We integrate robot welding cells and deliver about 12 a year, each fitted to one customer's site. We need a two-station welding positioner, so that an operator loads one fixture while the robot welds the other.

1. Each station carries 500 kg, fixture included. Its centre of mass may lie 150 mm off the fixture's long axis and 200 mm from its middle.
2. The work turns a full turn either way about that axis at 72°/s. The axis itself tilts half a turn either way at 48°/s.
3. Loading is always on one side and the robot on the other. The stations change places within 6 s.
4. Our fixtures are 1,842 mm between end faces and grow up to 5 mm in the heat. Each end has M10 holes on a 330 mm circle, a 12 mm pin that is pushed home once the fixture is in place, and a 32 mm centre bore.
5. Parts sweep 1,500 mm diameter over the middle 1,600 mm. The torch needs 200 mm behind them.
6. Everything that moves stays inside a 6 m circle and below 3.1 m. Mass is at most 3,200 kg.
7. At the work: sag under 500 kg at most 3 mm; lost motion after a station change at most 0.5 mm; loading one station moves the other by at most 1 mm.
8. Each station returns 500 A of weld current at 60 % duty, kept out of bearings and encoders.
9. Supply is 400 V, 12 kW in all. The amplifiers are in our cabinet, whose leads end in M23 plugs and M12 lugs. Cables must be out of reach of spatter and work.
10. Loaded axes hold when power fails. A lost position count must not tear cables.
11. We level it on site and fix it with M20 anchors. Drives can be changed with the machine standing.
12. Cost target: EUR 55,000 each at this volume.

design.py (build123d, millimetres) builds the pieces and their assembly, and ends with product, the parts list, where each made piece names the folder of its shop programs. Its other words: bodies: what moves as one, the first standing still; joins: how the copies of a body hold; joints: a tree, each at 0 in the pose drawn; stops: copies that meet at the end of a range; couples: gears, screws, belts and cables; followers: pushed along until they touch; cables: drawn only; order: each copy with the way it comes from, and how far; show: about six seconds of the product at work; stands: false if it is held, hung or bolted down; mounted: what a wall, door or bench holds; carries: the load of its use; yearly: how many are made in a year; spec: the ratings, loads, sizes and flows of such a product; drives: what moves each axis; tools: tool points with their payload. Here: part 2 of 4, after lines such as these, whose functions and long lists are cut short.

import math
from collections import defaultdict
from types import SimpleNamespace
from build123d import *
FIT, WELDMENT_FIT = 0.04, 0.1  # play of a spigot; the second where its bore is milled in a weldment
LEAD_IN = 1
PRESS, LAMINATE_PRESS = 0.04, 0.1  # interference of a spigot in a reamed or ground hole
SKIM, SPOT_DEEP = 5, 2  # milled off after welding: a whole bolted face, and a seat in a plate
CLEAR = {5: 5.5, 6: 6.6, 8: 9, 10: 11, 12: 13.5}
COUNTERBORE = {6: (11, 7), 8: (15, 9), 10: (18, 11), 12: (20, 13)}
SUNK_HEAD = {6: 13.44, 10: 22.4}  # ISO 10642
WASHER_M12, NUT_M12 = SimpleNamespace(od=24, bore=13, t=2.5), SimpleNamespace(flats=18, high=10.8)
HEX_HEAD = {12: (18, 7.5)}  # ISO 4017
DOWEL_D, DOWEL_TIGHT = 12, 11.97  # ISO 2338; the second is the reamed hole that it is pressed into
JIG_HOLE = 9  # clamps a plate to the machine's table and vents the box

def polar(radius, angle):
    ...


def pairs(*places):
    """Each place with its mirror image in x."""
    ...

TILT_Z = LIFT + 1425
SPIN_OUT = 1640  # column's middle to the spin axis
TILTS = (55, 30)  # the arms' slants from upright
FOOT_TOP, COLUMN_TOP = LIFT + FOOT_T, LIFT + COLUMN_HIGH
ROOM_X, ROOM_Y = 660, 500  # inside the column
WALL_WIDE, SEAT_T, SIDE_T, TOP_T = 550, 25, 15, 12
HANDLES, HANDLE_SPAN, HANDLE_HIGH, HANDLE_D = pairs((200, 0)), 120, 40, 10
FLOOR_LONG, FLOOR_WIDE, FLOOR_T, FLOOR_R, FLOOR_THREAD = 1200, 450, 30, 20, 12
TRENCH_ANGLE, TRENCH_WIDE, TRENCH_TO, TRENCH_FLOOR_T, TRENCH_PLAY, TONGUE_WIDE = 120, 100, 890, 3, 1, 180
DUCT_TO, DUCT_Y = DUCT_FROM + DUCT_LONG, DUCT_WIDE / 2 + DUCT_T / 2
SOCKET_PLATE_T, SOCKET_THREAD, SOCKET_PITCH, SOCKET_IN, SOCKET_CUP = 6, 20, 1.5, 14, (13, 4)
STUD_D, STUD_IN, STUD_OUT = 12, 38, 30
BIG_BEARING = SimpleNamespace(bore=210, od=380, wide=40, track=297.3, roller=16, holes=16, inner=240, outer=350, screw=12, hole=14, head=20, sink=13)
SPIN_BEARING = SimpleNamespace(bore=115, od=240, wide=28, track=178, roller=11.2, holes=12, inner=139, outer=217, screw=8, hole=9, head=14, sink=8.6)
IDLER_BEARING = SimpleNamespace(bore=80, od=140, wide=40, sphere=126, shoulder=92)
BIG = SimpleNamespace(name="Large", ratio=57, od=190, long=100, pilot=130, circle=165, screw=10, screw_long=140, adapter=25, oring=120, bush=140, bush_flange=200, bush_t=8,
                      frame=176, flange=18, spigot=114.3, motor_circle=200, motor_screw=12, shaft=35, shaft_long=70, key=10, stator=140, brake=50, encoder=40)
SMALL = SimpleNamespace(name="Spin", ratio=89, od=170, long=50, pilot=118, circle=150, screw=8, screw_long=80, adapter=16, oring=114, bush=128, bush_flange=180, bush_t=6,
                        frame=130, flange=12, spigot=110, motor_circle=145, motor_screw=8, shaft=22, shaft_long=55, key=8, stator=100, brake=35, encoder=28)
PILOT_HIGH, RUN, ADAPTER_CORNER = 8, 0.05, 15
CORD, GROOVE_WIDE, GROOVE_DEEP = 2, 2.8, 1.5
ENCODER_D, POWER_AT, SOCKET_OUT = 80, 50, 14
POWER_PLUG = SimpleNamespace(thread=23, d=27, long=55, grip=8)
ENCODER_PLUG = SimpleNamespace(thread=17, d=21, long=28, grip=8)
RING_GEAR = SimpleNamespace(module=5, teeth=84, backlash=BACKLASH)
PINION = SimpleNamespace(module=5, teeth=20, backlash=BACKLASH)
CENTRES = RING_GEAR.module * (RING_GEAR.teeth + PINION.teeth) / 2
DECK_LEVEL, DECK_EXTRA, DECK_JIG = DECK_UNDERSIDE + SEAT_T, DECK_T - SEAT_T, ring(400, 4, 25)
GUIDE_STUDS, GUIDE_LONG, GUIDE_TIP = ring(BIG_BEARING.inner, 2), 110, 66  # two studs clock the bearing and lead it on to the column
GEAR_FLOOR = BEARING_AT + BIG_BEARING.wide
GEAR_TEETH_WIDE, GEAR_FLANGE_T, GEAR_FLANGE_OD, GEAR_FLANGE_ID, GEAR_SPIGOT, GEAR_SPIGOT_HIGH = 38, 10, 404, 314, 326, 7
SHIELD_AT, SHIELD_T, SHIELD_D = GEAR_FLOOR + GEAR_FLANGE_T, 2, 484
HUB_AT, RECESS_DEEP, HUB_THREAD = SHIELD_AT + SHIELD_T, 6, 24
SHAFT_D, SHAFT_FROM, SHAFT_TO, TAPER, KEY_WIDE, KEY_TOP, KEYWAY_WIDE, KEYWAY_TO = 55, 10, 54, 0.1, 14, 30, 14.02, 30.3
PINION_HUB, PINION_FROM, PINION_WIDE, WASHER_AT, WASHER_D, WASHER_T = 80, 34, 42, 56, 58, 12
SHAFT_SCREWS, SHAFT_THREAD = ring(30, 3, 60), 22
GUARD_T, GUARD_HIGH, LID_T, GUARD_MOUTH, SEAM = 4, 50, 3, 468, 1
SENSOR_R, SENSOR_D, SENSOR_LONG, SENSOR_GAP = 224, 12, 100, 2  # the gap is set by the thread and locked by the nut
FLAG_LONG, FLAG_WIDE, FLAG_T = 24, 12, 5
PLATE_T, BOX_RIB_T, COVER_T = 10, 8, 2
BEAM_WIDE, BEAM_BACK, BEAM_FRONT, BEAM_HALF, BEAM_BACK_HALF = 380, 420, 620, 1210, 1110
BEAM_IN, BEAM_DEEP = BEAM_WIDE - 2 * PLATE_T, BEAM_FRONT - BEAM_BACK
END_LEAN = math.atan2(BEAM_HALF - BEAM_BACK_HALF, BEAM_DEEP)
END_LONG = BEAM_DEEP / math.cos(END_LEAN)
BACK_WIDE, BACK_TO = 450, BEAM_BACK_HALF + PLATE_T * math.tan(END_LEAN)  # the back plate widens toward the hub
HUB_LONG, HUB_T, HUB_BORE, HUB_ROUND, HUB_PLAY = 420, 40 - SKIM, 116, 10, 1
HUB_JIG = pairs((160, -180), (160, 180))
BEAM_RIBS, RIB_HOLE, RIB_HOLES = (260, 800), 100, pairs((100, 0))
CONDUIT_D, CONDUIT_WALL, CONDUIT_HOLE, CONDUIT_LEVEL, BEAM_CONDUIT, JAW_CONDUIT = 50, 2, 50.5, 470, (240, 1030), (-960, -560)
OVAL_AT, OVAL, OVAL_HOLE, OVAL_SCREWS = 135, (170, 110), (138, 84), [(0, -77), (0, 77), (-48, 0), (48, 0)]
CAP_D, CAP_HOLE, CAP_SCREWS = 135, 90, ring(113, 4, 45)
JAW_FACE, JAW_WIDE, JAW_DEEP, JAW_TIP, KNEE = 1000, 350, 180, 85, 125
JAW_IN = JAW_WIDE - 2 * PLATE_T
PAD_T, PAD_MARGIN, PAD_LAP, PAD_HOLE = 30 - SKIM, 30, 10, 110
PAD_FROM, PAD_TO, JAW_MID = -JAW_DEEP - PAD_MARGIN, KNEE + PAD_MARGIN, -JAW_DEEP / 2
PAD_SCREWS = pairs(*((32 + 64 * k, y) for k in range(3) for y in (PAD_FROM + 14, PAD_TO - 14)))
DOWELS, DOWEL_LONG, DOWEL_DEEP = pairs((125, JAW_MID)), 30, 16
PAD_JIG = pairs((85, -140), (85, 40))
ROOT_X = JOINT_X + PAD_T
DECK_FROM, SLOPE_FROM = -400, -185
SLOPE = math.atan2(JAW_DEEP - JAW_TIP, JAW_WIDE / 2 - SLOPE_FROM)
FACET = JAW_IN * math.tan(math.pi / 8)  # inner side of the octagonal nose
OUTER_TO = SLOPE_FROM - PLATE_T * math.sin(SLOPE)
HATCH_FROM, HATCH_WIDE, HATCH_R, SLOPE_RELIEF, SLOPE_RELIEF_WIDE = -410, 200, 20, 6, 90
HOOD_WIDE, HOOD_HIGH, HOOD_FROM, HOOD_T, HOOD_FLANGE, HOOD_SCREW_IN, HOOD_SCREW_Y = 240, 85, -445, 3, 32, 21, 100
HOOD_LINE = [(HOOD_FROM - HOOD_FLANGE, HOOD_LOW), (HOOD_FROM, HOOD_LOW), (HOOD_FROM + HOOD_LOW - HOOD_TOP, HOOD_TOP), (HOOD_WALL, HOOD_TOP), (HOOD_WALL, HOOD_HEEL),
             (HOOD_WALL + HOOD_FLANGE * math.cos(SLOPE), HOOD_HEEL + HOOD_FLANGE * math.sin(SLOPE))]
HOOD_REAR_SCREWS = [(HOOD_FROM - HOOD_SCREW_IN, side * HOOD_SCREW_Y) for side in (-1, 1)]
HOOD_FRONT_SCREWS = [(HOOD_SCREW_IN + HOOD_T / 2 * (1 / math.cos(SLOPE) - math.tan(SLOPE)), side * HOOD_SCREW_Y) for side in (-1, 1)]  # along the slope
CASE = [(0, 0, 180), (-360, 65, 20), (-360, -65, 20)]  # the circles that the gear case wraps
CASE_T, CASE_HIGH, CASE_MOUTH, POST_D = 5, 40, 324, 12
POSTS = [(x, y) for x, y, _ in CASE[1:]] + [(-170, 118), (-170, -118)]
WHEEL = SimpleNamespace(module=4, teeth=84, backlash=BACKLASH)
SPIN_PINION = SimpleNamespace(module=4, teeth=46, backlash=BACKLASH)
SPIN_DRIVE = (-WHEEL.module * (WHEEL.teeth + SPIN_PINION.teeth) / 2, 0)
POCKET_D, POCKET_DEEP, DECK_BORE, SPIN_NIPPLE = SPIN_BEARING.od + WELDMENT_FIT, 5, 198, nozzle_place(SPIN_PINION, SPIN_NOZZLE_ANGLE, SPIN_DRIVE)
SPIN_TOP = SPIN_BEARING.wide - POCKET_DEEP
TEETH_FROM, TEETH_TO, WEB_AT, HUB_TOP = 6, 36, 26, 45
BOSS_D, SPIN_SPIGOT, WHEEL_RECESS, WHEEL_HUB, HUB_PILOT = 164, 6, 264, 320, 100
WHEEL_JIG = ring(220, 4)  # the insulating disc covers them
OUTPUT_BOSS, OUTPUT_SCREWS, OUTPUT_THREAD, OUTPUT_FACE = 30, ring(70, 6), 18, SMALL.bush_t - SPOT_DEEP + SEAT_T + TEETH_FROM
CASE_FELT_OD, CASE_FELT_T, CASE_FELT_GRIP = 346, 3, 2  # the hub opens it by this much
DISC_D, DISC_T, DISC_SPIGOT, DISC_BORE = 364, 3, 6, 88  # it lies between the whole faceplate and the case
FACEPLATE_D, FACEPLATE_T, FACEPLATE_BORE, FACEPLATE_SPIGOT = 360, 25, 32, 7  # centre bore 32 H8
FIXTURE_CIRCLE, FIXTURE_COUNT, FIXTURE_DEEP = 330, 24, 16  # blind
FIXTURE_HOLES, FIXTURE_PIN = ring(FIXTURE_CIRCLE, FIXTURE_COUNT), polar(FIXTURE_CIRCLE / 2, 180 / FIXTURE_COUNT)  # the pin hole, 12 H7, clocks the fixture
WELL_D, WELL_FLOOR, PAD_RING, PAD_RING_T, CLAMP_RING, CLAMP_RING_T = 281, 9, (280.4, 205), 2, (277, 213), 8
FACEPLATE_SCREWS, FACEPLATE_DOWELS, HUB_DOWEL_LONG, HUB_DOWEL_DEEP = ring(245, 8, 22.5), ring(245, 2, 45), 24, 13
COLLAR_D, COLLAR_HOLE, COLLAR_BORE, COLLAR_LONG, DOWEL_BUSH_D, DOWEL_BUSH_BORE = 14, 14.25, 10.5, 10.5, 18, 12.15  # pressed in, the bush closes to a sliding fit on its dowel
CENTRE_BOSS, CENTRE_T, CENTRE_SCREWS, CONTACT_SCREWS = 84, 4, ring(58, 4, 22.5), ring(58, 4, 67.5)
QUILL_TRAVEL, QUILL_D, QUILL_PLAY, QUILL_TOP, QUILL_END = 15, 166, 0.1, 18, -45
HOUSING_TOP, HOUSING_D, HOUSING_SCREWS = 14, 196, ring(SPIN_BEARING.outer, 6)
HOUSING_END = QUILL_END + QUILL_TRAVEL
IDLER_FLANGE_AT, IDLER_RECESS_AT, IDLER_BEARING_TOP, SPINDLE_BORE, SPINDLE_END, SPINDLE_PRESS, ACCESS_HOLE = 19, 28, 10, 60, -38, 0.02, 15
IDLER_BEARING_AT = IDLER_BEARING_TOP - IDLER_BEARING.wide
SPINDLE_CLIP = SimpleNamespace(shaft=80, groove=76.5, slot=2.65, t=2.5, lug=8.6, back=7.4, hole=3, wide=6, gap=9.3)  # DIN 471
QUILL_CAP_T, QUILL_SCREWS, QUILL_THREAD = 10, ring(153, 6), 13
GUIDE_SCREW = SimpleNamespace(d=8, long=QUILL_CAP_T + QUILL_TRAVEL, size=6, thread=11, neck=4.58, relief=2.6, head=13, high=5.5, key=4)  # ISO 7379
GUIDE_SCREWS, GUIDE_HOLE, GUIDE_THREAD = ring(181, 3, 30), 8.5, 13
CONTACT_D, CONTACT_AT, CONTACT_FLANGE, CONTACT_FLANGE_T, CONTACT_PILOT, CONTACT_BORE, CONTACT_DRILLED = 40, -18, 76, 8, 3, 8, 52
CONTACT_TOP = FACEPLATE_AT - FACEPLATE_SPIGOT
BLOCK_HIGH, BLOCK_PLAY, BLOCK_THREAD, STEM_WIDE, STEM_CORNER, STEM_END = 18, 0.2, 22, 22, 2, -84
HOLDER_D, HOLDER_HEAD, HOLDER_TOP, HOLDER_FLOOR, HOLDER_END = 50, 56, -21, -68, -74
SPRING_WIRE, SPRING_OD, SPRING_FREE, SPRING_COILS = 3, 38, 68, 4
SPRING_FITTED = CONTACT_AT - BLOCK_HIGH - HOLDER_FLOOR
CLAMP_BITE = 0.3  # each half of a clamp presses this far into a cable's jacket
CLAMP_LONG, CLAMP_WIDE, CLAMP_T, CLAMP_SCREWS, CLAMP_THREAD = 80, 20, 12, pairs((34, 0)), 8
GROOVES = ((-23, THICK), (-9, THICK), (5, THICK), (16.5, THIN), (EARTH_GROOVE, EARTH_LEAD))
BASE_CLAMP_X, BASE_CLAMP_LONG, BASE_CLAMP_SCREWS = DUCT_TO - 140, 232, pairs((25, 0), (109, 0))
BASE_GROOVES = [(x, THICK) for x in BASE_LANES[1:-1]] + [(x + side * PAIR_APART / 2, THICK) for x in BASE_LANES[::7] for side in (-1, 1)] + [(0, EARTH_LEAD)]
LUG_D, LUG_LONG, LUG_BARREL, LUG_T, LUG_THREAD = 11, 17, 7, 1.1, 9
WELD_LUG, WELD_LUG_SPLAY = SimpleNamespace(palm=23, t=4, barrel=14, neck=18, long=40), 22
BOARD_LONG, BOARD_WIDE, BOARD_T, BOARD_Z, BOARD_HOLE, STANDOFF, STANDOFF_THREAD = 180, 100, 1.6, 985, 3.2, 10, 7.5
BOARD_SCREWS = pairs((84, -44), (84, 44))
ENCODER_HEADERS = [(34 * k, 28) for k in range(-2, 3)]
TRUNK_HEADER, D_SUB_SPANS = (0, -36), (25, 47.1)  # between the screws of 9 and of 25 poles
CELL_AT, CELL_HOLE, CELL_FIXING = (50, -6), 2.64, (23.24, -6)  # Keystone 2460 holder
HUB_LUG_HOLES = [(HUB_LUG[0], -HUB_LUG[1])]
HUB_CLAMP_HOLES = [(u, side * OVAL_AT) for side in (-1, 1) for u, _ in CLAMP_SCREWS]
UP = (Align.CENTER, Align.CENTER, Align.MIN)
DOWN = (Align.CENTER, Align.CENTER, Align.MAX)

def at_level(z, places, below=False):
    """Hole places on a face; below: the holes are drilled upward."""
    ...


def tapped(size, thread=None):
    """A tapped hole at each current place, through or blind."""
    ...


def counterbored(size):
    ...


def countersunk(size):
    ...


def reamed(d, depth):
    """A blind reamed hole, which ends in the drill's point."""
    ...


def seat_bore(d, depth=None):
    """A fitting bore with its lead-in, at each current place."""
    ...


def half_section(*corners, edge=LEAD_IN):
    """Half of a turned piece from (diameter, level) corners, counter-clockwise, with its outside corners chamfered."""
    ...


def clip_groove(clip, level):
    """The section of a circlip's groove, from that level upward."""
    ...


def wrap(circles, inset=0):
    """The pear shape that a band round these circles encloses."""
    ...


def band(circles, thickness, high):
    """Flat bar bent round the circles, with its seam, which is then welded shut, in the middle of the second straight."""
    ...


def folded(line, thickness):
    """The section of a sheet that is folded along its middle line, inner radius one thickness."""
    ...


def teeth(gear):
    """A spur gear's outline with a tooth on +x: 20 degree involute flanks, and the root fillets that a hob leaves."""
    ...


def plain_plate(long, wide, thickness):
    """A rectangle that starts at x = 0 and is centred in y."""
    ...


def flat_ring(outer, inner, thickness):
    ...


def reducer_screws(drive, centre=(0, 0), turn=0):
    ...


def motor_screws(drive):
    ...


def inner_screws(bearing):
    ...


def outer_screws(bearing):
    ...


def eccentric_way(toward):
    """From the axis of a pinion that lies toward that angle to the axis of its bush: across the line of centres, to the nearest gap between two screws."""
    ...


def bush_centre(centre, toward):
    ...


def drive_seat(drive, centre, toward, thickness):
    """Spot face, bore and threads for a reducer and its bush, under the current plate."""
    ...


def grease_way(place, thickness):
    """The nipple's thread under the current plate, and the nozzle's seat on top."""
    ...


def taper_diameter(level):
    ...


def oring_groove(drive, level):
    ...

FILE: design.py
def make_beam_back():
    edge = [(BEAM_WIDE / 2, -BACK_TO), (BACK_WIDE / 2, -HUB_LONG / 2), (BACK_WIDE / 2, HUB_LONG / 2), (BEAM_WIDE / 2, BACK_TO)]
    with BuildPart() as back:
        with BuildSketch():
            Polygon(*edge, *((-x, -y) for x, y in edge), align=None)
            with Locations((0, HUB_PLAY / 2)):
                Rectangle(BEAM_WIDE + HUB_PLAY, HUB_LONG + HUB_PLAY, mode=Mode.SUBTRACT)  # the hub plate butts against one end
        extrude(amount=PLATE_T)
    return back.part


def make_beam_end():
    with BuildPart() as end:
        with Locations((PLATE_T / math.cos(END_LEAN) - END_LONG / 2, 0)):
            Box(END_LONG - PLATE_T / math.cos(END_LEAN) - PLATE_T * math.tan(END_LEAN), BEAM_IN, PLATE_T, align=(Align.MIN, Align.CENTER, Align.MIN))
        Hole(CAP_HOLE / 2)
        with at_level(PLATE_T, CAP_SCREWS):
            tapped(5)
    return end.part


def box_rib(wide, deep, conduit):
    with BuildPart() as rib:
        with BuildSketch():
            Rectangle(wide, deep)
            chamfer(vertices(), PLATE_T)  # clears the corner seams
            with Locations(*RIB_HOLES):
                Circle(RIB_HOLE / 2, mode=Mode.SUBTRACT)
            with Locations((0, conduit + (CONDUIT_HOLE - CONDUIT_D) / 2)):  # the conduit lies on the hole's edge
                Circle(CONDUIT_HOLE / 2, mode=Mode.SUBTRACT)
        extrude(amount=BOX_RIB_T)
    return rib.part


def make_beam_rib():
    return box_rib(BEAM_IN, BEAM_DEEP - 2 * PLATE_T, CONDUIT_LEVEL - BEAM_BACK - BEAM_DEEP / 2)


def conduit_tube(start, end):
    return flat_ring(CONDUIT_D, CONDUIT_D - 2 * CONDUIT_WALL, end - start)


def make_beam_conduit():
    return conduit_tube(*BEAM_CONDUIT)


def make_jaw_conduit():
    return conduit_tube(*JAW_CONDUIT)


def make_hub_plate():
    with BuildPart() as hub:
        Box(BEAM_WIDE, HUB_LONG, HUB_T, align=UP)
        Hole(HUB_BORE / 2)
        fillet(hub.edges().filter_by(GeomType.CIRCLE).sort_by(Axis.Z)[0], HUB_ROUND)  # the cables turn over this edge
        with at_level(HUB_T, [(0, 0)]):
            seat_bore(GEAR_SPIGOT, RECESS_DEEP)
        with at_level(HUB_T, outer_screws(BIG_BEARING)):
            tapped(BIG_BEARING.screw, HUB_THREAD)
        with at_level(HUB_T, HUB_JIG):
            Hole(JIG_HOLE / 2)
        with at_level(0, HUB_CLAMP_HOLES, below=True):
            tapped(6, CLAMP_THREAD)
        with at_level(0, HUB_LUG_HOLES, below=True):
            tapped(6, LUG_THREAD)
    return hub.part


def bolting_plate(screw_holes, joint_face, dowel_hole):
    with BuildPart() as plate:
        with Locations((0, PAD_FROM)):
            Box(BEAM_WIDE, PAD_TO - PAD_FROM, PAD_T, align=(Align.CENTER, Align.MIN, Align.MIN))
        with at_level(PAD_T, [(0, JAW_MID)]):
            Hole(PAD_HOLE / 2)
        with at_level(joint_face, DOWELS, below=not joint_face):
            reamed(dowel_hole, DOWEL_DEEP)
        with at_level(PAD_T, PAD_JIG):
            Hole(JIG_HOLE / 2)
        with at_level(PAD_T, PAD_SCREWS):
            screw_holes(12)
    return plate.part


def make_beam_pad():
    return bolting_plate(tapped, PAD_T, DOWEL_TIGHT)


def make_oval_cover():
    with BuildPart() as cover:
        with BuildSketch():
            SlotOverall(*OVAL, rotation=90)
            with Locations(*OVAL_SCREWS):
                Circle(CLEAR[5] / 2, mode=Mode.SUBTRACT)
        extrude(amount=COVER_T)
    return cover.part


def make_round_cover():
    with BuildPart() as cover:
        Cylinder(CAP_D / 2, COVER_T, align=UP)
        with at_level(COVER_T, CAP_SCREWS):
            Hole(CLEAR[5] / 2)
    return cover.part


# ================================================================ Jaw
def jaw_depth(x):
    return JAW_DEEP - (x - SLOPE_FROM) * math.tan(SLOPE)


def nose_outline(start):
    """Inside the jaw's sides and its octagonal nose."""
    half = [(start, -JAW_IN / 2), (FACET / 2, -JAW_IN / 2), (JAW_IN / 2, -FACET / 2)]
    return half + [(x, -y) for x, y in reversed(half)]


def make_jaw_flange():
    return bolting_plate(counterbored, 0, DOWEL_D)


def make_jaw_side():
    with BuildPart() as side:
        with BuildSketch():
            Polygon((ROOT_X, -JAW_DEEP), (SLOPE_FROM, -JAW_DEEP), (FACET / 2, -jaw_depth(FACET / 2)), (FACET / 2, 0), (ROOT_X + KNEE, 0), (ROOT_X, KNEE), align=None)
        extrude(amount=PLATE_T)
    return side.part


def make_jaw_knee():
    return plain_plate(KNEE * math.sqrt(2) - PLATE_T, JAW_IN, PLATE_T)


def make_jaw_inner():
    return plain_plate(DECK_FROM - ROOT_X - KNEE, JAW_IN, PLATE_T)


def make_jaw_outer():
    with BuildPart() as outer:
        with BuildSketch():
            with Locations((ROOT_X, 0)):
                Rectangle(OUTER_TO - ROOT_X, JAW_IN, align=(Align.MIN, Align.CENTER))
            with Locations((OUTER_TO, 0)):
                RectangleRounded(2 * (OUTER_TO - HATCH_FROM), HATCH_WIDE, HATCH_R, mode=Mode.SUBTRACT)
        extrude(amount=PLATE_T)
        with at_level(PLATE_T, HOOD_REAR_SCREWS):
            tapped(6)
    return outer.part


def make_jaw_slope():
    with BuildPart() as slope:
        with BuildSketch():
            Polygon(*(((x - SLOPE_FROM) / math.cos(SLOPE), y) for x, y in nose_outline(SLOPE_FROM)), align=None)
            RectangleRounded(2 * SLOPE_RELIEF, SLOPE_RELIEF_WIDE, SLOPE_RELIEF / 2, mode=Mode.SUBTRACT)  # lets the reducer's screws by
        extrude(amount=PLATE_T)
        with at_level(PLATE_T, HOOD_FRONT_SCREWS):
            tapped(6)
    return slope.part


def make_nose_corner():
    with BuildPart() as corner:
        with BuildSketch():
            Polygon((0, -jaw_depth(FACET / 2)), (FACET, -jaw_depth(JAW_IN / 2)), (FACET, 0), (0, 0), align=None)
        extrude(amount=PLATE_T)
    return corner.part


def make_nose_end():
    return plain_plate(jaw_depth(JAW_IN / 2), FACET, PLATE_T)


def make_jaw_rib():
    return box_rib(JAW_IN, JAW_DEEP - 2 * PLATE_T, 0)


def jaw_deck(bolts):
    """The thick front part of the jaw's inner face, with the bearing's pocket."""
    with BuildPart() as deck:
        with BuildSketch():
            Polygon(*nose_outline(DECK_FROM), align=None)
            Circle(DECK_BORE / 2, mode=Mode.SUBTRACT)
        extrude(amount=SEAT_T)
        with at_level(SEAT_T, [(0, 0)]):
            seat_bore(POCKET_D, POCKET_DEEP)
        with at_level(SEAT_T, bolts):
            tapped(SPIN_BEARING.screw)
        with at_level(SEAT_T, POSTS):
            tapped(6)
    return deck.part


def make_drive_deck():
    with BuildPart() as deck:
        add(jaw_deck(outer_screws(SPIN_BEARING)))
        drive_seat(SMALL, SPIN_DRIVE, 180, SEAT_T)
        grease_way(SPIN_NIPPLE, SEAT_T)
    return deck.part


def make_idler_deck():
    return jaw_deck(HOUSING_SCREWS)


def slope_frame():
    """The jaw's sloping back: x along it, z into the jaw."""
    return Pos(SLOPE_FROM, 0, -JAW_DEEP) * Rot(0, -math.degrees(SLOPE), 0)


def hood_screws():
    """Where the hood's screws bear, z outward."""
    flanges = ((Pos(0, 0, -JAW_DEEP), HOOD_REAR_SCREWS), (slope_frame(), HOOD_FRONT_SCREWS))
    return [frame * Pos(x, y, -HOOD_T) * Rot(180, 0, 0) for frame, places in flanges for x, y in places]


def make_hood():
    with BuildPart() as hood:
        extrude(Plane.XZ * folded(HOOD_LINE, HOOD_T), HOOD_WIDE / 2, both=True)
        with Locations(*hood_screws()):
            Hole(CLEAR[6] / 2, 2 * HOOD_T)
    return hood.part


def make_hood_cheek():
    high, toe = HOOD_HIGH - HOOD_T, 2 * HOOD_T
    start = HOOD_FROM + HOOD_T / 2 * (math.sqrt(2) - 1)
    with BuildPart() as cheek:
        with BuildSketch():
            Polygon((start + toe, 0), (start + toe, -toe), (start + high, -high), (SLOPE_FROM, -high), (SLOPE_FROM, 0), align=None)
            fillet(vertices().group_by(Axis.Y)[0], HOOD_T)
        extrude(amount=HOOD_T)
    return cheek.part


def make_case_band():
    return band(CASE, CASE_T, CASE_HIGH)


def make_case_lid():
    with BuildPart() as lid:
        extrude(wrap(CASE), LID_T)
        Hole(CASE_MOUTH / 2)
        with at_level(LID_T, POSTS):
            Hole(CLEAR[6] / 2)
    return lid.part


def make_case_post():
    with BuildPart() as post:
        revolve(half_section((0, 0), (POST_D, 0), (POST_D, CASE_HIGH), (0, CASE_HIGH), edge=0.5), Axis.Z)
        Hole(CLEAR[6] / 2)
    return post.part


def make_case_felt():
    return flat_ring(CASE_FELT_OD, WHEEL_HUB - CASE_FELT_GRIP, CASE_FELT_T)


# ================================================================ Spin joint and faceplates
def faceplate_fixings():
    """Threads and dowel holes in the top of the current hub."""
    with at_level(HUB_TOP, FACEPLATE_SCREWS):
        tapped(10)
    with at_level(HUB_TOP, FACEPLATE_DOWELS):
        reamed(DOWEL_TIGHT, HUB_DOWEL_DEEP)


def make_centring_sleeve():
    """Its flange is clamped between the wheel and the bearing's inner ring."""
    spigot, low = SPIN_BEARING.bore - FIT, SPIN_TOP - SPIN_SPIGOT
    with BuildPart() as sleeve:
        revolve(half_section((HUB_PILOT, HUB_TOP), (HUB_PILOT, low), (spigot, low), (spigot, SPIN_TOP), (BOSS_D, SPIN_TOP), (BOSS_D, WEB_AT), (spigot, WEB_AT), (spigot, HUB_TOP)), Axis.Z)
        with at_level(WEB_AT, inner_screws(SPIN_BEARING)):
            Hole(CLEAR[SPIN_BEARING.screw] / 2)
    return sleeve.part


def make_spin_wheel():
    with BuildPart() as wheel:
        extrude(Pos(0, 0, TEETH_FROM) * teeth(WHEEL), TEETH_TO - TEETH_FROM, dir=(0, 0, 1))
        with at_level(TEETH_FROM, [(0, 0)], below=True):
            seat_bore(WHEEL_RECESS)
        revolve(half_section((SPIN_BEARING.bore, HUB_TOP), (SPIN_BEARING.bore, WEB_AT), (WHEEL_HUB, WEB_AT), (WHEEL_HUB, HUB_TOP)), Axis.Z)
        with at_level(HUB_TOP, inner_screws(SPIN_BEARING)):
            counterbored(SPIN_BEARING.screw)
        with at_level(HUB_TOP, WHEEL_JIG):
            Hole(JIG_HOLE / 2)
        faceplate_fixings()
    return wheel.part


def make_spin_pinion():
    wide = TEETH_TO - TEETH_FROM
    with BuildPart() as pinion:
        extrude(teeth(SPIN_PINION), wide, dir=(0, 0, 1))
        with at_level(0, [(0, 0)], below=True):
            seat_bore(OUTPUT_BOSS)
        with at_level(wide, OUTPUT_SCREWS):
            counterbored(10)
    return pinion.part


def make_insulating_disc():
    pilot = HUB_PILOT - FIT
    with BuildPart() as disc:
        revolve(half_section((DISC_BORE, -DISC_SPIGOT), (pilot, -DISC_SPIGOT), (pilot, 0), (DISC_D, 0), (DISC_D, DISC_T), (DISC_BORE, DISC_T), edge=0.5), Axis.Z)
        with at_level(DISC_T, FACEPLATE_SCREWS):
            Hole(CLEAR[10] / 2)
        with at_level(DISC_T, FACEPLATE_DOWELS):
            Hole(CLEAR[DOWEL_D] / 2)
    return disc.part


def laminate_sleeve(outer, inner, long):
    with BuildPart() as tube:
        revolve(half_section((0, 0), (outer, 0), (outer, long), (0, long), edge=0.4), Axis.Z)
        Hole(inner / 2)
    return tube.part


def make_collar():
    return laminate_sleeve(COLLAR_D, COLLAR_BORE, COLLAR_LONG)


def make_dowel_bush():
    return laminate_sleeve(DOWEL_BUSH_D + LAMINATE_PRESS, DOWEL_BUSH_BORE, WELL_FLOOR)


def make_insulating_pad():
    with BuildPart() as pad:
        add(flat_ring(*PAD_RING, PAD_RING_T))
        with at_level(PAD_RING_T, FACEPLATE_SCREWS):
            Hole(COLLAR_HOLE / 2)
    return pad.part


def make_clamp_ring():
    with BuildPart() as clamp:
        add(flat_ring(*CLAMP_RING, CLAMP_RING_T))
        with at_level(CLAMP_RING_T, FACEPLATE_SCREWS):
            countersunk(10)
    return clamp.part


def make_drive_faceplate():
    spigot = DISC_BORE - FIT
    with BuildPart() as plate:
        revolve(half_section((FACEPLATE_BORE, -FACEPLATE_SPIGOT), (spigot, -FACEPLATE_SPIGOT), (spigot, 0), (FACEPLATE_D, 0), (FACEPLATE_D, FACEPLATE_T),
                             (WELL_D, FACEPLATE_T), (WELL_D, WELL_FLOOR), (FACEPLATE_BORE, WELL_FLOOR)), Axis.Z)
        with at_level(FACEPLATE_T, FIXTURE_HOLES):
            tapped(10, FIXTURE_DEEP)
        with at_level(FACEPLATE_T, [FIXTURE_PIN]):
            reamed(DOWEL_D, FIXTURE_DEEP)
        with at_level(WELL_FLOOR, FACEPLATE_SCREWS):
            Hole(COLLAR_HOLE / 2)
        with at_level(WELL_FLOOR, FACEPLATE_DOWELS):
            Hole(DOWEL_BUSH_D / 2)
        with at_level(WELL_FLOOR, CENTRE_SCREWS):
            tapped(6)
    return plate.part


def make_idler_faceplate():
    with BuildPart() as plate:
        add(make_drive_faceplate())
        with at_level(WELL_FLOOR, CONTACT_SCREWS):
            tapped(6)
    return plate.part


def make_centre_plate():
    """Flush with the faceplate."""
    rim, top = WELL_D - WELDMENT_FIT, FACEPLATE_T - WELL_FLOOR
    with BuildPart() as plate:
        revolve(half_section((FACEPLATE_BORE, 0), (CENTRE_BOSS, 0), (CENTRE_BOSS, top - CENTRE_T), (rim, top - CENTRE_T), (rim, top), (FACEPLATE_BORE, top), edge=0.5), Axis.Z)
        with at_level(top, CENTRE_SCREWS):
            countersunk(6)
    return plate.part


# ================================================================ Idler
def make_idler_hub():
    seat, shoulder = IDLER_BEARING.bore + SPINDLE_PRESS, IDLER_BEARING.shoulder
    with BuildPart() as hub:
        revolve(half_section((SPINDLE_BORE, SPINDLE_END), (seat, SPINDLE_END), (seat, IDLER_BEARING_TOP), (shoulder, IDLER_BEARING_TOP), (shoulder, IDLER_FLANGE_AT), (WHEEL_HUB, IDLER_FLANGE_AT),
                             (WHEEL_HUB, HUB_TOP), (HUB_PILOT, HUB_TOP), (HUB_PILOT, IDLER_RECESS_AT), (SPINDLE_BORE, IDLER_RECESS_AT)), Axis.Z)
        revolve(clip_groove(SPINDLE_CLIP, IDLER_BEARING_AT - SPINDLE_CLIP.slot), Axis.Z, mode=Mode.SUBTRACT)
        with at_level(HUB_TOP, HOUSING_SCREWS):
            Hole(ACCESS_HOLE / 2)  # the housing's screws go in through these
        faceplate_fixings()
    return hub.part


def make_idler_housing():
    with BuildPart() as housing:
        revolve(half_section((QUILL_D, HOUSING_END), (HOUSING_D, HOUSING_END), (HOUSING_D, -POCKET_DEEP), (SPIN_BEARING.od, -POCKET_DEEP), (SPIN_BEARING.od, HOUSING_TOP), (QUILL_D, HOUSING_TOP)), Axis.Z)
        with at_level(HOUSING_TOP, HOUSING_SCREWS):
            counterbored(SPIN_BEARING.screw)
        with at_level(HOUSING_END, GUIDE_SCREWS, below=True):
            tapped(GUIDE_SCREW.size, GUIDE_THREAD)
    return housing.part


def make_quill():
    outer = QUILL_D - QUILL_PLAY
    with BuildPart() as quill:
        revolve(half_section((IDLER_BEARING.od, QUILL_END), (outer, QUILL_END), (outer, QUILL_TOP), (IDLER_BEARING.sphere, QUILL_TOP), (IDLER_BEARING.sphere, IDLER_BEARING_TOP),
                             (IDLER_BEARING.od, IDLER_BEARING_TOP)), Axis.Z)
        with at_level(QUILL_END, QUILL_SCREWS, below=True):
            tapped(6, QUILL_THREAD)
    return quill.part


def make_quill_cap():
    """Shuts the bearing in, and stops the quill on the housing and on the guide screws' heads."""
    spigot, low = IDLER_BEARING.od - FIT, QUILL_END - QUILL_CAP_T
    with BuildPart() as cap:
        revolve(half_section((HOLDER_D, low), (HOUSING_D, low), (HOUSING_D, QUILL_END), (spigot, QUILL_END), (spigot, IDLER_BEARING_AT), (IDLER_BEARING.sphere, IDLER_BEARING_AT),
                             (IDLER_BEARING.sphere, QUILL_END), (HOLDER_D, QUILL_END), edge=0.5), Axis.Z)
        with at_level(QUILL_END, QUILL_SCREWS):
            Hole(CLEAR[6] / 2)
        with at_level(QUILL_END, GUIDE_SCREWS):
            Hole(GUIDE_HOLE / 2)
    return cap.part


def make_contact_post():
    pilot, under, top = FACEPLATE_BORE - FIT, CONTACT_TOP - CONTACT_FLANGE_T, CONTACT_TOP + CONTACT_PILOT
    with BuildPart() as post:
        revolve(half_section((0, CONTACT_AT), (CONTACT_D, CONTACT_AT), (CONTACT_D, under), (CONTACT_FLANGE, under), (CONTACT_FLANGE, CONTACT_TOP), (pilot, CONTACT_TOP), (pilot, top), (0, top)), Axis.Z)
        with at_level(CONTACT_AT, [(0, 0)], below=True):
            Hole(CONTACT_BORE / 2, CONTACT_DRILLED)
        with at_level(top, [(0, 0)]):
            tapped(6)
        with at_level(under, CONTACT_SCREWS, below=True):
            countersunk(6)
    return post.part


def make_earth_block():
    """The square stem keeps it from turning. Its leads are bolted on, and it lifts out through the spindle."""
    head, under = CONTACT_D - BLOCK_PLAY, CONTACT_AT - BLOCK_HIGH
    with BuildPart() as block:
        revolve(half_section((0, under), (head, under), (head, CONTACT_AT), (0, CONTACT_AT), edge=0.5), Axis.Z)
        with BuildSketch(Plane.XY.offset(STEM_END)):
            RectangleRounded(STEM_WIDE - BLOCK_PLAY, STEM_WIDE - BLOCK_PLAY, STEM_CORNER)
        extrude(amount=under - STEM_END)
        with at_level(STEM_END, [(0, 0)], below=True):
            tapped(STUD_D, BLOCK_THREAD)
    return block.part


def make_block_holder():
    """The spring keeps its head on the cap."""
    seat = HOLDER_D + LAMINATE_PRESS
    with BuildPart() as holder:
        revolve(half_section((0, HOLDER_END), (seat, HOLDER_END), (seat, QUILL_END), (HOLDER_HEAD, QUILL_END), (HOLDER_HEAD, HOLDER_TOP), (CONTACT_D, HOLDER_TOP),
                             (CONTACT_D, HOLDER_FLOOR), (0, HOLDER_FLOOR), edge=0.5), Axis.Z)
        with BuildSketch(Plane.XY.offset(HOLDER_END)):
            RectangleRounded(STEM_WIDE, STEM_WIDE, STEM_CORNER)
        extrude(amount=HOLDER_FLOOR - HOLDER_END, mode=Mode.SUBTRACT)
    return holder.part


def make_block_spring():
    return flat_ring(SPRING_OD, SPRING_OD - 2 * SPRING_WIRE, SPRING_FITTED)


# ================================================================ Wiring
def clamp_half(long, grooves, holes):
    with BuildPart() as clamp:
        Box(long, CLAMP_WIDE, CLAMP_T, align=DOWN)
        for x, d in grooves:
            with Locations((x, 0, CLAMP_BITE)):
                Cylinder(d / 2, CLAMP_WIDE, rotation=(90, 0, 0), mode=Mode.SUBTRACT)
        with at_level(0, holes):
            Hole(CLEAR[6] / 2)
    return clamp.part


def make_cable_clamp():
    return clamp_half(CLAMP_LONG, GROOVES, CLAMP_SCREWS)


def make_base_clamp():
    return clamp_half(BASE_CLAMP_LONG, BASE_GROOVES, BASE_CLAMP_SCREWS)


def make_junction_board():
    with BuildPart() as board:
        Box(BOARD_LONG, BOARD_WIDE, BOARD_T, align=UP)
        with at_level(BOARD_T, BOARD_SCREWS):
            Hole(BOARD_HOLE / 2)
        with at_level(BOARD_T, [(CELL_AT[0] + side * CELL_FIXING[0], CELL_AT[1] + side * CELL_FIXING[1]) for side in (-1, 1)]):
            Hole(CELL_HOLE / 2)
        with at_level(BOARD_T, [(x + side * span / 2, y) for span, headers in zip(D_SUB_SPANS, (ENCODER_HEADERS, [TRUNK_HEADER])) for x, y in headers for side in (-1, 1)]):
            Hole(BOARD_HOLE / 2)
    return board.part


# ================================================================ Bought parts
def make_outer_ring(bearing):
    track, roller, mid, edge = bearing.track + 0.5, bearing.roller * 0.707, bearing.wide / 2, bearing.wide * 0.05
    with BuildPart() as outer:
        revolve(half_section((track, 0), (bearing.od, 0), (bearing.od, bearing.wide), (track, bearing.wide), (track, mid + roller), (track + 2 * roller, mid), (track, mid - roller), edge=0), Axis.Z)
        chamfer(outer.edges().filter_by(GeomType.CIRCLE).group_by(SortBy.RADIUS)[-1], edge)
        with at_level(bearing.wide, outer_screws(bearing)):
            CounterBoreHole(bearing.hole / 2, bearing.head / 2, bearing.sink)
    return outer.part


def make_inner_ring(bearing):
    track, roller, mid, edge = bearing.track, bearing.roller * 0.707, bearing.wide / 2, bearing.wide * 0.05
    with BuildPart() as inner:
        revolve(half_section((bearing.bore, 0), (track - 0.5, 0), (track - 0.5, mid - roller), (track, mid - roller), (track + 2 * roller, mid), (track, mid + roller),
                             (track - 0.5, mid + roller), (track - 0.5, bearing.wide), (bearing.bore, bearing.wide), edge=0), Axis.Z)
        chamfer(inner.edges().filter_by(GeomType.CIRCLE).group_by(SortBy.RADIUS)[0], edge)
        with at_level(bearing.wide, inner_screws(bearing)):
            tapped(bearing.screw)
    return inner.part


def make_idler_outer_ring():
    with BuildPart() as outer:
        Cylinder(IDLER_BEARING.od / 2, IDLER_BEARING.wide)
        chamfer(outer.edges().filter_by(GeomType.CIRCLE), 2)
        Sphere(IDLER_BEARING.sphere / 2, mode=Mode.SUBTRACT)
    return outer.part


def make_idler_inner_ring():
    half = IDLER_BEARING.wide / 2
    with BuildPart() as inner:
        Sphere(IDLER_BEARING.sphere / 2 - RUN)
        Cylinder(IDLER_BEARING.od / 2, IDLER_BEARING.wide - 4, mode=Mode.INTERSECT)
        Cylinder(IDLER_BEARING.bore / 2 + 1, IDLER_BEARING.wide, mode=Mode.SUBTRACT)
        revolve(half_section((IDLER_BEARING.bore, -half), (IDLER_BEARING.shoulder + 4, -half), (IDLER_BEARING.shoulder + 4, half), (IDLER_BEARING.bore, half)), Axis.Z)
    return inner.part

def reducer_inside(drive):
    """Diameters of the output's neck, its carrier and the input, and the levels of the carrier's two ends."""
    return drive.pilot - 20, drive.oring - 10, drive.shaft + 20, 12 - drive.long, -6


def make_reducer_case(drive):
    neck, carrier, input_d, low, high = reducer_inside(drive)
    back = -drive.long - PILOT_HIGH
    with BuildPart() as case:
        revolve(half_section((input_d, back), (drive.spigot - FIT, back), (drive.spigot - FIT, -drive.long), (drive.od, -drive.long), (drive.od, 0), (drive.pilot - FIT, 0),
                             (drive.pilot - FIT, PILOT_HIGH), (neck - 12, PILOT_HIGH), (neck - 12, high), (carrier, high), (carrier, low), (input_d, low), edge=0.5), Axis.Z)
        revolve(oring_groove(drive, -drive.long), Axis.Z, mode=Mode.SUBTRACT)
        with at_level(0, reducer_screws(drive)):
            Hole(CLEAR[drive.screw] / 2)
    return case.part


def input_end(drive):
    return drive.shaft_long - drive.long - drive.adapter + 3


def reducer_output(drive, top):
    neck, carrier, input_d, low, high = reducer_inside(drive)
    neck, carrier, room = neck - 12 - 2 * RUN, carrier - 2 * RUN, input_end(drive) + 1
    return half_section((0, room), (input_d, room), (input_d, low + 6), (input_d + 14, low + 6), (input_d + 14, low + RUN), (carrier, low + RUN),
                        (carrier, high - RUN), (neck, high - RUN), (neck, top), (0, top), edge=0.5)


def make_large_reducer_output():
    with BuildPart() as output:
        revolve(reducer_output(BIG, PILOT_HIGH), Axis.Z)
        Cylinder(SHAFT_D / 2, SHAFT_FROM, align=UP)
        with at_level(SHAFT_FROM, [(0, 0)]):
            Cone(SHAFT_D / 2, taper_diameter(SHAFT_TO) / 2, SHAFT_TO - SHAFT_FROM, align=UP)
        with at_level((SHAFT_FROM + SHAFT_TO) / 2, [(0, 0)]):
            Box(KEY_TOP, KEY_WIDE, SHAFT_TO - SHAFT_FROM - 4, align=(Align.MIN, Align.CENTER, Align.CENTER))  # key, DIN 6885
        with at_level(SHAFT_TO, SHAFT_SCREWS):
            tapped(10, SHAFT_THREAD)
    return output.part


def make_spin_reducer_output():
    with BuildPart() as output:
        revolve(reducer_output(SMALL, OUTPUT_FACE), Axis.Z)
        revolve(half_section((0, 0), (OUTPUT_BOSS - FIT, 0), (OUTPUT_BOSS - FIT, OUTPUT_FACE + PILOT_HIGH), (0, OUTPUT_FACE + PILOT_HIGH)), Axis.Z)
        with at_level(OUTPUT_FACE, OUTPUT_SCREWS):
            tapped(10, OUTPUT_THREAD)
    return output.part


def make_reducer_input(drive):
    _, _, input_d, low, _ = reducer_inside(drive)
    d, back = input_d - 2 * RUN, -drive.long - PILOT_HIGH
    with BuildPart() as shaft:
        revolve(half_section((drive.shaft, back), (d, back), (d, low + RUN), (d + 12, low + RUN), (d + 12, low + 6 - RUN), (d, low + 6 - RUN), (d, input_end(drive)), (drive.shaft, input_end(drive)), edge=0.5), Axis.Z)
        Box(drive.shaft / 2 + 3.3, drive.key, 3 * drive.long, align=(Align.MIN, Align.CENTER, Align.CENTER), mode=Mode.SUBTRACT)
    return shaft.part


def motor_body(drive):
    """The motor's square section, with its corners cut away for the flange screws."""
    across = drive.motor_circle - COUNTERBORE[drive.motor_screw][0] - 8
    with BuildSketch() as section:
        Rectangle(drive.frame, drive.frame)
        Rectangle(across, across, rotation=45, mode=Mode.INTERSECT)
    return section.sketch


def power_socket(drive):
    return Plane((drive.frame / 2 + SOCKET_OUT, 0, -POWER_AT), x_dir=(0, 0, 1), z_dir=(1, 0, 0))


def encoder_socket(drive):
    return Plane((ENCODER_D / 2 + SOCKET_OUT, 0, -drive.stator - drive.brake - drive.encoder / 2), x_dir=(0, 0, 1), z_dir=(1, 0, 0))


def make_motor_stator(drive):
    with BuildPart() as stator:
        extrude(motor_body(drive), drive.stator, dir=(0, 0, -1))
        with BuildSketch():
            RectangleRounded(drive.frame, drive.frame, 10)
            with Locations(*motor_screws(drive)):
                Circle(CLEAR[drive.motor_screw] / 2, mode=Mode.SUBTRACT)
        extrude(amount=-drive.flange)
        Cylinder((drive.spigot - FIT) / 2, 3, align=UP)
        with Locations(power_socket(drive)):
            Cylinder(POWER_PLUG.thread / 2, SOCKET_OUT + 2, align=DOWN)
        Hole(drive.shaft / 2 + RUN)
        with Locations((0, 0, -drive.stator / 2)):
            Cylinder(drive.frame * 0.3, drive.stator - 2 * drive.flange, mode=Mode.SUBTRACT)
    return stator.part


def make_motor_rotor(drive):
    with BuildPart() as rotor:
        with Locations((0, 0, drive.shaft_long)):
            Cylinder(drive.shaft / 2, drive.shaft_long + drive.stator + drive.brake + drive.encoder / 2, align=DOWN)
        chamfer(rotor.edges().filter_by(GeomType.CIRCLE), LEAD_IN)
        with Locations((0, 0, drive.shaft_long - 4)):
            Box(drive.shaft / 2 + 3, drive.key, drive.shaft_long - 25, align=(Align.MIN, Align.CENTER, Align.MAX))  # key
        with Locations((0, 0, -drive.stator / 2)):
            Cylinder(drive.frame * 0.3 - 1, drive.stator - 2 * drive.flange - 2 * RUN)  # magnets
        with Locations((0, 0, -drive.stator - 4)):
            Cylinder(drive.frame * 0.3 - 1, 6, align=DOWN)  # brake disc
        with Locations((0, 0, -drive.stator - drive.brake - 6)):
            Cylinder(ENCODER_D / 2 - 12, 2, align=DOWN)  # code disc
    return rotor.part


def make_motor_brake(drive):
    with BuildPart() as brake:
        extrude(Pos(0, 0, -drive.stator) * motor_body(drive), drive.brake, dir=(0, 0, -1))
        with Locations((0, 0, -drive.stator)):
            CounterBoreHole(drive.shaft / 2 + 1, drive.frame * 0.3, 10.3)
    return brake.part


def make_motor_encoder(drive):
    with BuildPart() as encoder:
        with Locations((0, 0, -drive.stator - drive.brake)):
            Cylinder(ENCODER_D / 2, drive.encoder, align=DOWN)
        fillet(encoder.edges().sort_by(Axis.Z)[0], 3)
        with Locations(encoder_socket(drive)):
            Cylinder(ENCODER_PLUG.thread / 2, SOCKET_OUT + 4, align=DOWN)
        with Locations((0, 0, -drive.stator - drive.brake)):
            Hole(ENCODER_D / 2 - 8, drive.encoder - 6)
    return encoder.part


def make_plug(plug):
    with BuildPart() as shell:
        revolve(half_section((0, 0), (plug.thread, 0), (plug.thread, -plug.grip), (plug.d, -plug.grip), (plug.d, 8), (plug.d - 4, 8), (plug.d - 4, plug.long - plug.grip), (0, plug.long - plug.grip), edge=0.5), Axis.Z)
    return shell.part


def make_socket():
    with BuildPart() as socket:
        Cylinder(SOCKET_THREAD / 2, SOCKET_IN, align=DOWN)
        with BuildSketch():
            RegularPolygon(12, 6, major_radius=False, rotation=30)
        extrude(amount=5)
        Cylinder(POWER_PLUG.thread / 2, 22, align=UP)
        with at_level(22, [(0, 0)]):
            Hole(9.5, 12)
        with at_level(-SOCKET_IN, [(0, 0)], below=True):
            Hole(SOCKET_CUP[0] / 2, SOCKET_CUP[1])  # takes the cable's end
        with Locations((0, 9, 10)):
            Box(2, 2, 10, align=UP)  # keys the plug
    return socket.part


def make_sensor():
    with BuildPart() as sensor:
        revolve(half_section((0, 0), (SENSOR_D, 0), (SENSOR_D, SENSOR_LONG), (0, SENSOR_LONG), edge=0.5), Axis.Z)
    return sensor.part


def make_sensor_nut():
    with BuildPart() as nut:
        with BuildSketch():
            RegularPolygon(9, 6, major_radius=False)
            Circle(SENSOR_D / 2, mode=Mode.SUBTRACT)
        extrude(amount=6)
    return nut.part


def make_grease_nipple():
    with BuildPart() as nipple:
        revolve(half_section((2.5, -5.5), (6, -5.5), (6, 3), (4.9, 4.4), (4.9, 5.8), (6.5, 6.8), (6.5, 7.9), (3.2, 10.5), (0, 10.5), (0, 3), (2.5, 3), edge=0), Axis.Z)
        with BuildSketch():
            RegularPolygon(3.5, 6, major_radius=False)
            Circle(2, mode=Mode.SUBTRACT)
        extrude(amount=3)
    return nipple.part


def make_standoff():
    with BuildPart() as standoff:
        with BuildSketch():
            RegularPolygon(2.75, 6, major_radius=False)
        extrude(amount=STANDOFF)
        Cylinder(1.5, 6, align=DOWN)
        with at_level(STANDOFF, [(0, 0)]):
            Hole(1.5, 6)
    return standoff.part


def make_weld_terminal():
    with BuildPart() as terminal:
        Cylinder(SOCKET_THREAD / 2, SOCKET_IN, align=DOWN)  # insulating bush
        with BuildSketch():
            RegularPolygon(12, 6, major_radius=False, rotation=30)
        extrude(amount=8)
        revolve(half_section((0, -STUD_IN), (STUD_D, -STUD_IN), (STUD_D, STUD_OUT), (0, STUD_OUT)), Axis.Z)
    return terminal.part


def make_earth_lug():
    """A ring terminal, DIN 46234, with its barrel on +x."""
    with BuildPart() as lug:
        with BuildSketch():
            Circle(LUG_D / 2)
            Rectangle(LUG_LONG, LUG_BARREL - 2, align=(Align.MIN, Align.CENTER))
            Circle(3.25, mode=Mode.SUBTRACT)
        extrude(amount=LUG_T)
        with BuildSketch(Plane.YZ.offset(LUG_LONG)):
            with Locations((0, LUG_BARREL / 2)):
                Circle(LUG_BARREL / 2 - 0.1)
        extrude(amount=-8)
    return lug.part


def make_weld_lug():
    """A tubular cable lug with its barrel on +x."""
    with BuildPart() as lug:
        with BuildSketch():
            Circle(WELD_LUG.palm / 2)
            Rectangle(WELD_LUG.long, WELD_LUG.barrel - 4, align=(Align.MIN, Align.CENTER))
            Circle(WASHER_M12.bore / 2, mode=Mode.SUBTRACT)
        extrude(amount=WELD_LUG.t)
        with BuildSketch(Plane.YZ.offset(WELD_LUG.neck)):
            with Locations((0, WELD_LUG.barrel / 2)):
                Circle(WELD_LUG.barrel / 2 - 0.1)
        extrude(amount=WELD_LUG.long - WELD_LUG.neck)
    return lug.part


def make_conduit_bush():
    bore = CONDUIT_D - 2 * CONDUIT_WALL
    with BuildPart() as bush:
        revolve(half_section((bore - 4, -10), (bore + PRESS, -10), (bore + PRESS, 0), (CONDUIT_D, 0), (CONDUIT_D, 4), (bore - 4, 4), edge=0), Axis.Z)
        fillet(bush.edges().group_by(Axis.Z)[-1].sort_by(SortBy.RADIUS)[0], 3)
    return bush.part


def make_handle():
    feet, bow = [(0, side * HANDLE_SPAN / 2) for side in (-1, 1)], HANDLE_HIGH - HANDLE_D / 2
    with BuildPart() as handle:
        with BuildLine() as path:
            FilletPolyline((*feet[0], 0), (*feet[0], bow), (*feet[1], bow), (*feet[1], 0), radius=1.5 * HANDLE_D)
        with BuildSketch():
            with Locations(feet[0]):
                Circle(HANDLE_D / 2)
        sweep(path=path.line)
        with at_level(0, feet, below=True):
            tapped(5, HANDLE_D)
    return handle.part


def make_circlip(clip):
    inner, across = clip.groove / 2, (clip.gap + clip.wide) / 2
    down = math.sqrt((inner + clip.lug - clip.hole) ** 2 - across ** 2)
    with BuildPart() as circlip:
        with BuildSketch():
            with Locations((0, 0.2 * clip.back)):
                Circle(inner + 0.8 * clip.back)
            with Locations(*pairs((across, -0.6 * inner))):
                Rectangle(clip.wide, inner + clip.lug, align=(Align.CENTER, Align.MAX))
            Circle(inner + clip.lug, mode=Mode.INTERSECT)
            Circle(inner, mode=Mode.SUBTRACT)
            Rectangle(clip.gap, inner + 2 * clip.lug, align=(Align.CENTER, Align.MAX), mode=Mode.SUBTRACT)
            fillet(vertices(), 0.15 * clip.back)
            with Locations(*pairs((across, -down))):
                Circle(clip.hole / 2, mode=Mode.SUBTRACT)
        extrude(amount=clip.t)
    return circlip.part


def make_dowel(long):
    with BuildPart() as dowel:
        revolve(half_section((0, 0), (DOWEL_D, 0), (DOWEL_D, long), (0, long), edge=1.2), Axis.Z)
    return dowel.part


def make_guide_stud():
    with BuildPart() as stud:
        revolve(half_section((0, -GUIDE_LONG), (BIG_BEARING.screw, -GUIDE_LONG), (BIG_BEARING.screw, 0), (0, 0), edge=0.6), Axis.Z)
    return stud.part


def make_nut():
    with BuildPart() as nut:
        with BuildSketch():
            RegularPolygon(NUT_M12.flats / 2, 6, major_radius=False)
            Circle(STUD_D / 2, mode=Mode.SUBTRACT)
        extrude(amount=NUT_M12.high)
    return nut.part


def make_oring(drive):
    with BuildPart() as oring:
        Torus((drive.oring + CORD) / 2, CORD / 2)
    return oring.part


def make_washer():
    return flat_ring(WASHER_M12.od, WASHER_M12.bore, WASHER_M12.t)


def screw(size, long, head, top, key, deep):
    with BuildPart() as part:
        revolve(half_section((0, -long), (size - 1.2, -long), (size, 0.6 - long), *head, (0, top), edge=0), Axis.Z)
        with BuildSketch(Plane.XY.offset(top)):
            RegularPolygon(key / 2, 6, major_radius=False)
        extrude(amount=-deep, mode=Mode.SUBTRACT)
    return part.part


def make_cap_screw(size, long):
    head, key = {6: (10, 5), 8: (13, 6), 10: (16, 8), 12: (18, 10)}[size]
    return screw(size, long, [(size, 0), (head, 0), (head, 0.9 * size), (head - 0.2 * size, size)], size, key, 0.55 * size)


def make_hex_screw(size, long):
    flats, high = HEX_HEAD[size]
    with BuildPart() as part:
        with BuildSketch():
            RegularPolygon(flats / 2, 6, major_radius=False)
        extrude(amount=high)
        Cylinder(size / 2, long, align=DOWN)
        chamfer(part.edges().sort_by(Axis.Z)[0], 0.6)
    return part.part


def make_button_screw(size, long):
    head, high, key = {3: (5.7, 1.65, 2), 5: (9.5, 2.75, 3), 6: (10.5, 3.3, 4)}[size]
    return screw(size, long, [(size, 0), (head, 0), (head, 0.15 * high), (0.8 * head, 0.65 * high), (0.5 * head, high)], high, key, 0.6 * high)


def make_sunk_screw(size, long):
    return screw(size, long, [(size, (size - SUNK_HEAD[size]) / 2), (SUNK_HEAD[size], 0)], 0, {6: 4, 10: 6}[size], 0.44 * size)


def make_shoulder_screw(pin):
    top = pin.long + pin.high
    return screw(pin.size, pin.thread, [(pin.size, -pin.relief), (pin.neck, -pin.relief), (pin.neck, 0), (pin.d, 0), (pin.d, pin.long), (pin.head, pin.long), (pin.head, top)], top, pin.key, 0.55 * pin.high)


# ================================================================ Where every copy lies, what holds it, and the order of assembly
PLACES, BODIES, JOINS, JOINTS, COUPLES, DRIVES, STOPS, FOLLOWERS = defaultdict(list), defaultdict(list, base=[]), [], [], [], [], [], []
X, Y, Z, NX, NY, NZ = (1, 0, 0), (0, 1, 0), (0, 0, 1), (-1, 0, 0), (0, -1, 0), (0, 0, -1)
WORLD, FLIP = Location(), Rot(180, 0, 0)


def frame(origin, x, z):
    return Location(Plane(origin, x_dir=x, z_dir=z))


def point(at, place=(0, 0, 0)):
    return [round(v, 4) for v in (at * Pos(*place)).position]


def way(at, direction=Z):
    return [round(v, 6) for v in (at * Pos(*direction)).position - at.position]


def enter(piece, body, *places):
    """Enters copies of a piece on a body, and gives their names."""
    first = len(PLACES[piece]) + 1
    PLACES[piece] += places
    names = [f"{piece}-{first + k}" for k in range(len(places))]
    BODIES[body] += names
    return names


def put(copies, at=WORLD, direction=Z, travel=100, then=()):
    """One step of the order. then: further moves on the way out, in the product's frame."""
    if then:
        return {"put": copies, "path": [[v * travel for v in way(at, direction)], *then]}
    return {"put": copies, "from": way(at, direction), "travel": travel}


def by_door(x=0, z=0):
    """The moves that take a part across the column and out through its back."""
    return [(x, 0, z)] * bool(x or z) + [(0, 700, 0)]


def group(name, steps, *placing):
    return [{"group": name, "steps": steps}, put(["@" + name], *placing)]


def join(kind, these, *others):
    JOINS.extend([a, b, kind] for a in these for copies in others for b in copies)


def screws(piece, body, at, level, places, then=(), travel=None):
    """The step that drives screws down the z of a frame, their heads bearing at that level."""
    return put(enter(piece, body, *(at * Pos(x, y, level) for x, y in places)), at, Z, travel or int(piece.rpartition("x")[2]) + 15, then)


def hinge(name, on, moves, at, **more):
    JOINTS.append({"name": name, "type": "hinge", "on": on, "moves": moves, "at": point(at), "axis": way(at), **more})


def mesh_angle(wheel, pinion, toward, wheel_turn):
    """The turn at which a pinion that lies toward that angle meshes with the wheel."""
    return toward + 180 - (0.5 - (toward - wheel_turn) * wheel.teeth / 360 % 1) * 360 / pinion.teeth


STATIONS = [Rot(0, 0, 180 * k) * frame((0, 0, TILT_Z), Y, X) for k in range(2)]  # z along the tilt axis, y up
ARMS = [station * Rot(0, 0, -tilt) for station, tilt in zip(STATIONS, TILTS)]  # y along the beam
WALLS = [station * Pos(0, 0, ROOM_X / 2) for station in STATIONS]
DRIVE_JAWS = [arm * frame((0, -JAW_FACE, SPIN_OUT), Z, Y) for arm in ARMS]
IDLER_JAWS = [arm * frame((0, JAW_FACE, SPIN_OUT), Z, NY) for arm in ARMS]
DECK = frame((0, 0, DECK_LEVEL), X, NZ)
DECK_INSIDE = DECK * Pos(0, 0, -DECK_EXTRA)
BACK = frame((0, ROOM_Y / 2, FOOT_TOP), NX, Y)
INSIDE = frame((0, -ROOM_Y / 2, 0), NX, Y)  # the front plate's inner face
BOARD = INSIDE * Pos(0, BOARD_Z, STANDOFF)
TRENCH = Pos(0, 0, FLOOR_T) * Rot(0, 0, TRENCH_ANGLE)
SOCKET_FACE = TRENCH * frame((DUCT_TO, 0, 0), Y, X)
LETTERS = "AB"
MOTORS, WELD_LUGS = {}, {}


def reducer_face(drive, seat):
    return seat * Pos(0, 0, SPOT_DEEP - drive.bush_t)


def fit_drive(joint, drive, body, seat, toward, sockets, pinion_turn, way_in, on_output=()):
    """Bush, reducer, adapter and motor under a seat plate. sockets: the way that the motor's plugs point; way_in: the moves that take a part out once it is off its pilot.
    Gives the reducer's steps and the motor's: the backlash is set between them, since the motor's flange covers the reducer's screws."""
    at = reducer_face(drive, seat) * Rot(0, 0, sockets)
    bush = enter(f"{drive.name} bush", body, seat * Pos(*bush_centre((0, 0), toward), SPOT_DEEP) * Rot(0, 0, eccentric_way(toward)))
    size, pinion, rotor = drive.name, f"{joint} pinion", f"{joint} rotor"
    case, output = enter(f"{size} reducer", body, at), enter(f"{size} reducer output", pinion, at * Rot(0, 0, pinion_turn - sockets))
    shaft = enter(f"{size} reducer input", rotor, at)
    plate, motor = at * Pos(0, 0, -drive.long) * FLIP, at * Pos(0, 0, -drive.long - drive.adapter)
    MOTORS[joint] = motor
    stator, armature = enter(f"{size} motor stator", body, motor), enter(f"{size} motor rotor", rotor, motor)
    servo = stator + armature + enter(f"{size} motor brake", body, motor) + enter(f"{size} motor encoder", body, motor)
    seals = enter(f"{size} O-ring", body, plate * Pos(0, 0, -GROOVE_DEEP / 2), plate * Pos(0, 0, drive.adapter - GROOVE_DEEP / 2))
    hinge(pinion, body, pinion, at)
    hinge(rotor, body, rotor, at)
    COUPLES.append({"follows": rotor, "drive": pinion, "ratio": drive.ratio, "between": shaft + output, "unit": True})
    rated, peak, speed = (860, 2100, 72) if drive is SMALL else (2500, 6300, 45 if joint == "index" else 48)
    DRIVES.append({"joint": joint, "by": stator + armature, "rated": rated, "peak": peak, "speed": speed, "brake": True})
    fitting = [put(case + output + shaft), put(bush, at), *on_output, put(seals[:1], plate, Z, 20)]
    return ([{"group": f"{joint} reducer", "steps": fitting},
             put([f"@{joint} reducer"], at, NZ, 120 if drive is BIG else 45, way_in),
             put(enter(f"{size} adapter", body, plate), at, NZ, 12, way_in),
             screws(f"Screw M{drive.screw}x{drive.screw_long}", body, plate, drive.adapter - COUNTERBORE[drive.screw][1], reducer_screws(drive), way_in)],
            [put(seals[1:], plate, Z, 10, way_in),
             put(servo, at, NZ, drive.shaft_long + 5, way_in),
             screws("Screw M12x40" if drive is BIG else "Screw M8x25", body, motor * FLIP, drive.flange, motor_screws(drive), way_in, drive.stator + drive.brake + 2 * drive.encoder),
             put(enter("Power plug", body, motor * Location(power_socket(drive))) + enter("Encoder plug", body, motor * Location(encoder_socket(drive))), motor, X,
                 *((170, way_in) if drive is BIG else (12,)))])


def fit_large_drive(joint, plate, piece, angle, gear, gear_turn, sockets, way_in):
    """plate: the seat plate's inner face."""
    seat, body = plate * Pos(*polar(CENTRES, angle)), f"{joint} pinion"
    turn = mesh_angle(RING_GEAR, PINION, angle, gear_turn)
    shaft = reducer_face(BIG, seat) * Rot(0, 0, turn)
    pinion = enter(piece, body, shaft)
    on_output = [put(pinion, shaft, Z, 70), put(enter("Pinion washer", body, shaft * Pos(0, 0, WASHER_AT)), shaft, Z, 60), screws("Screw M10x30", body, shaft, WASHER_AT + WASHER_T, SHAFT_SCREWS, travel=80)]
    COUPLES.append({"follows": body, "drive": joint, "ratio": -RING_GEAR.teeth / PINION.teeth, "between": pinion + gear})
    reducer, motor = fit_drive(joint, BIG, "column", seat, angle, sockets, turn, way_in, on_output)
    join("press", pinion, [copy for copy in BODIES[body] if copy.startswith("Large reducer output")])
    return reducer + motor


def fit_slewing_ring(body, hub_side, seat, shield_turn=0):
    """Shield, ring gear and bearing, screwed to a pedestal or hub plate. The bearing comes with its guide studs and with the seat ring that goes to the column."""
    gear, turned_over = enter("Ring gear", body, hub_side), Pos(0, 0, GEAR_FLOOR) * FLIP
    outer, inner = enter("Large bearing outer ring", body, hub_side * turned_over), enter("Large bearing inner ring", "column", seat * turned_over)
    on_shield = hub_side * Pos(0, 0, SHIELD_AT) * Rot(0, 0, shield_turn)
    shield, flag = enter("Shield", body, on_shield), enter("Sensor flag", body, on_shield * Pos(-FLAG_LONG / 2, SENSOR_R, -FLAG_T))
    studs, seat_ring = enter("Guide stud", "column", *(seat * Pos(x, y, GUIDE_TIP - GUIDE_LONG) * FLIP for x, y in GUIDE_STUDS)), enter("Bearing seat", "column", seat)
    join("weld", flag, shield)  # TIG
    join("press", seat_ring, inner)
    return gear, [*group(f"{body} shield", [put(shield), put(flag, seat, NZ)], seat, NZ), put(gear, seat, NZ),
                  *group(f"{body} bearing", [put(outer + inner), put(studs, seat, NZ), put(seat_ring, seat, NZ, 120)], seat, NZ),
                  screws("Screw M12x60", body, hub_side * turned_over, BIG_BEARING.wide - BIG_BEARING.sink, outer_screws(BIG_BEARING))]
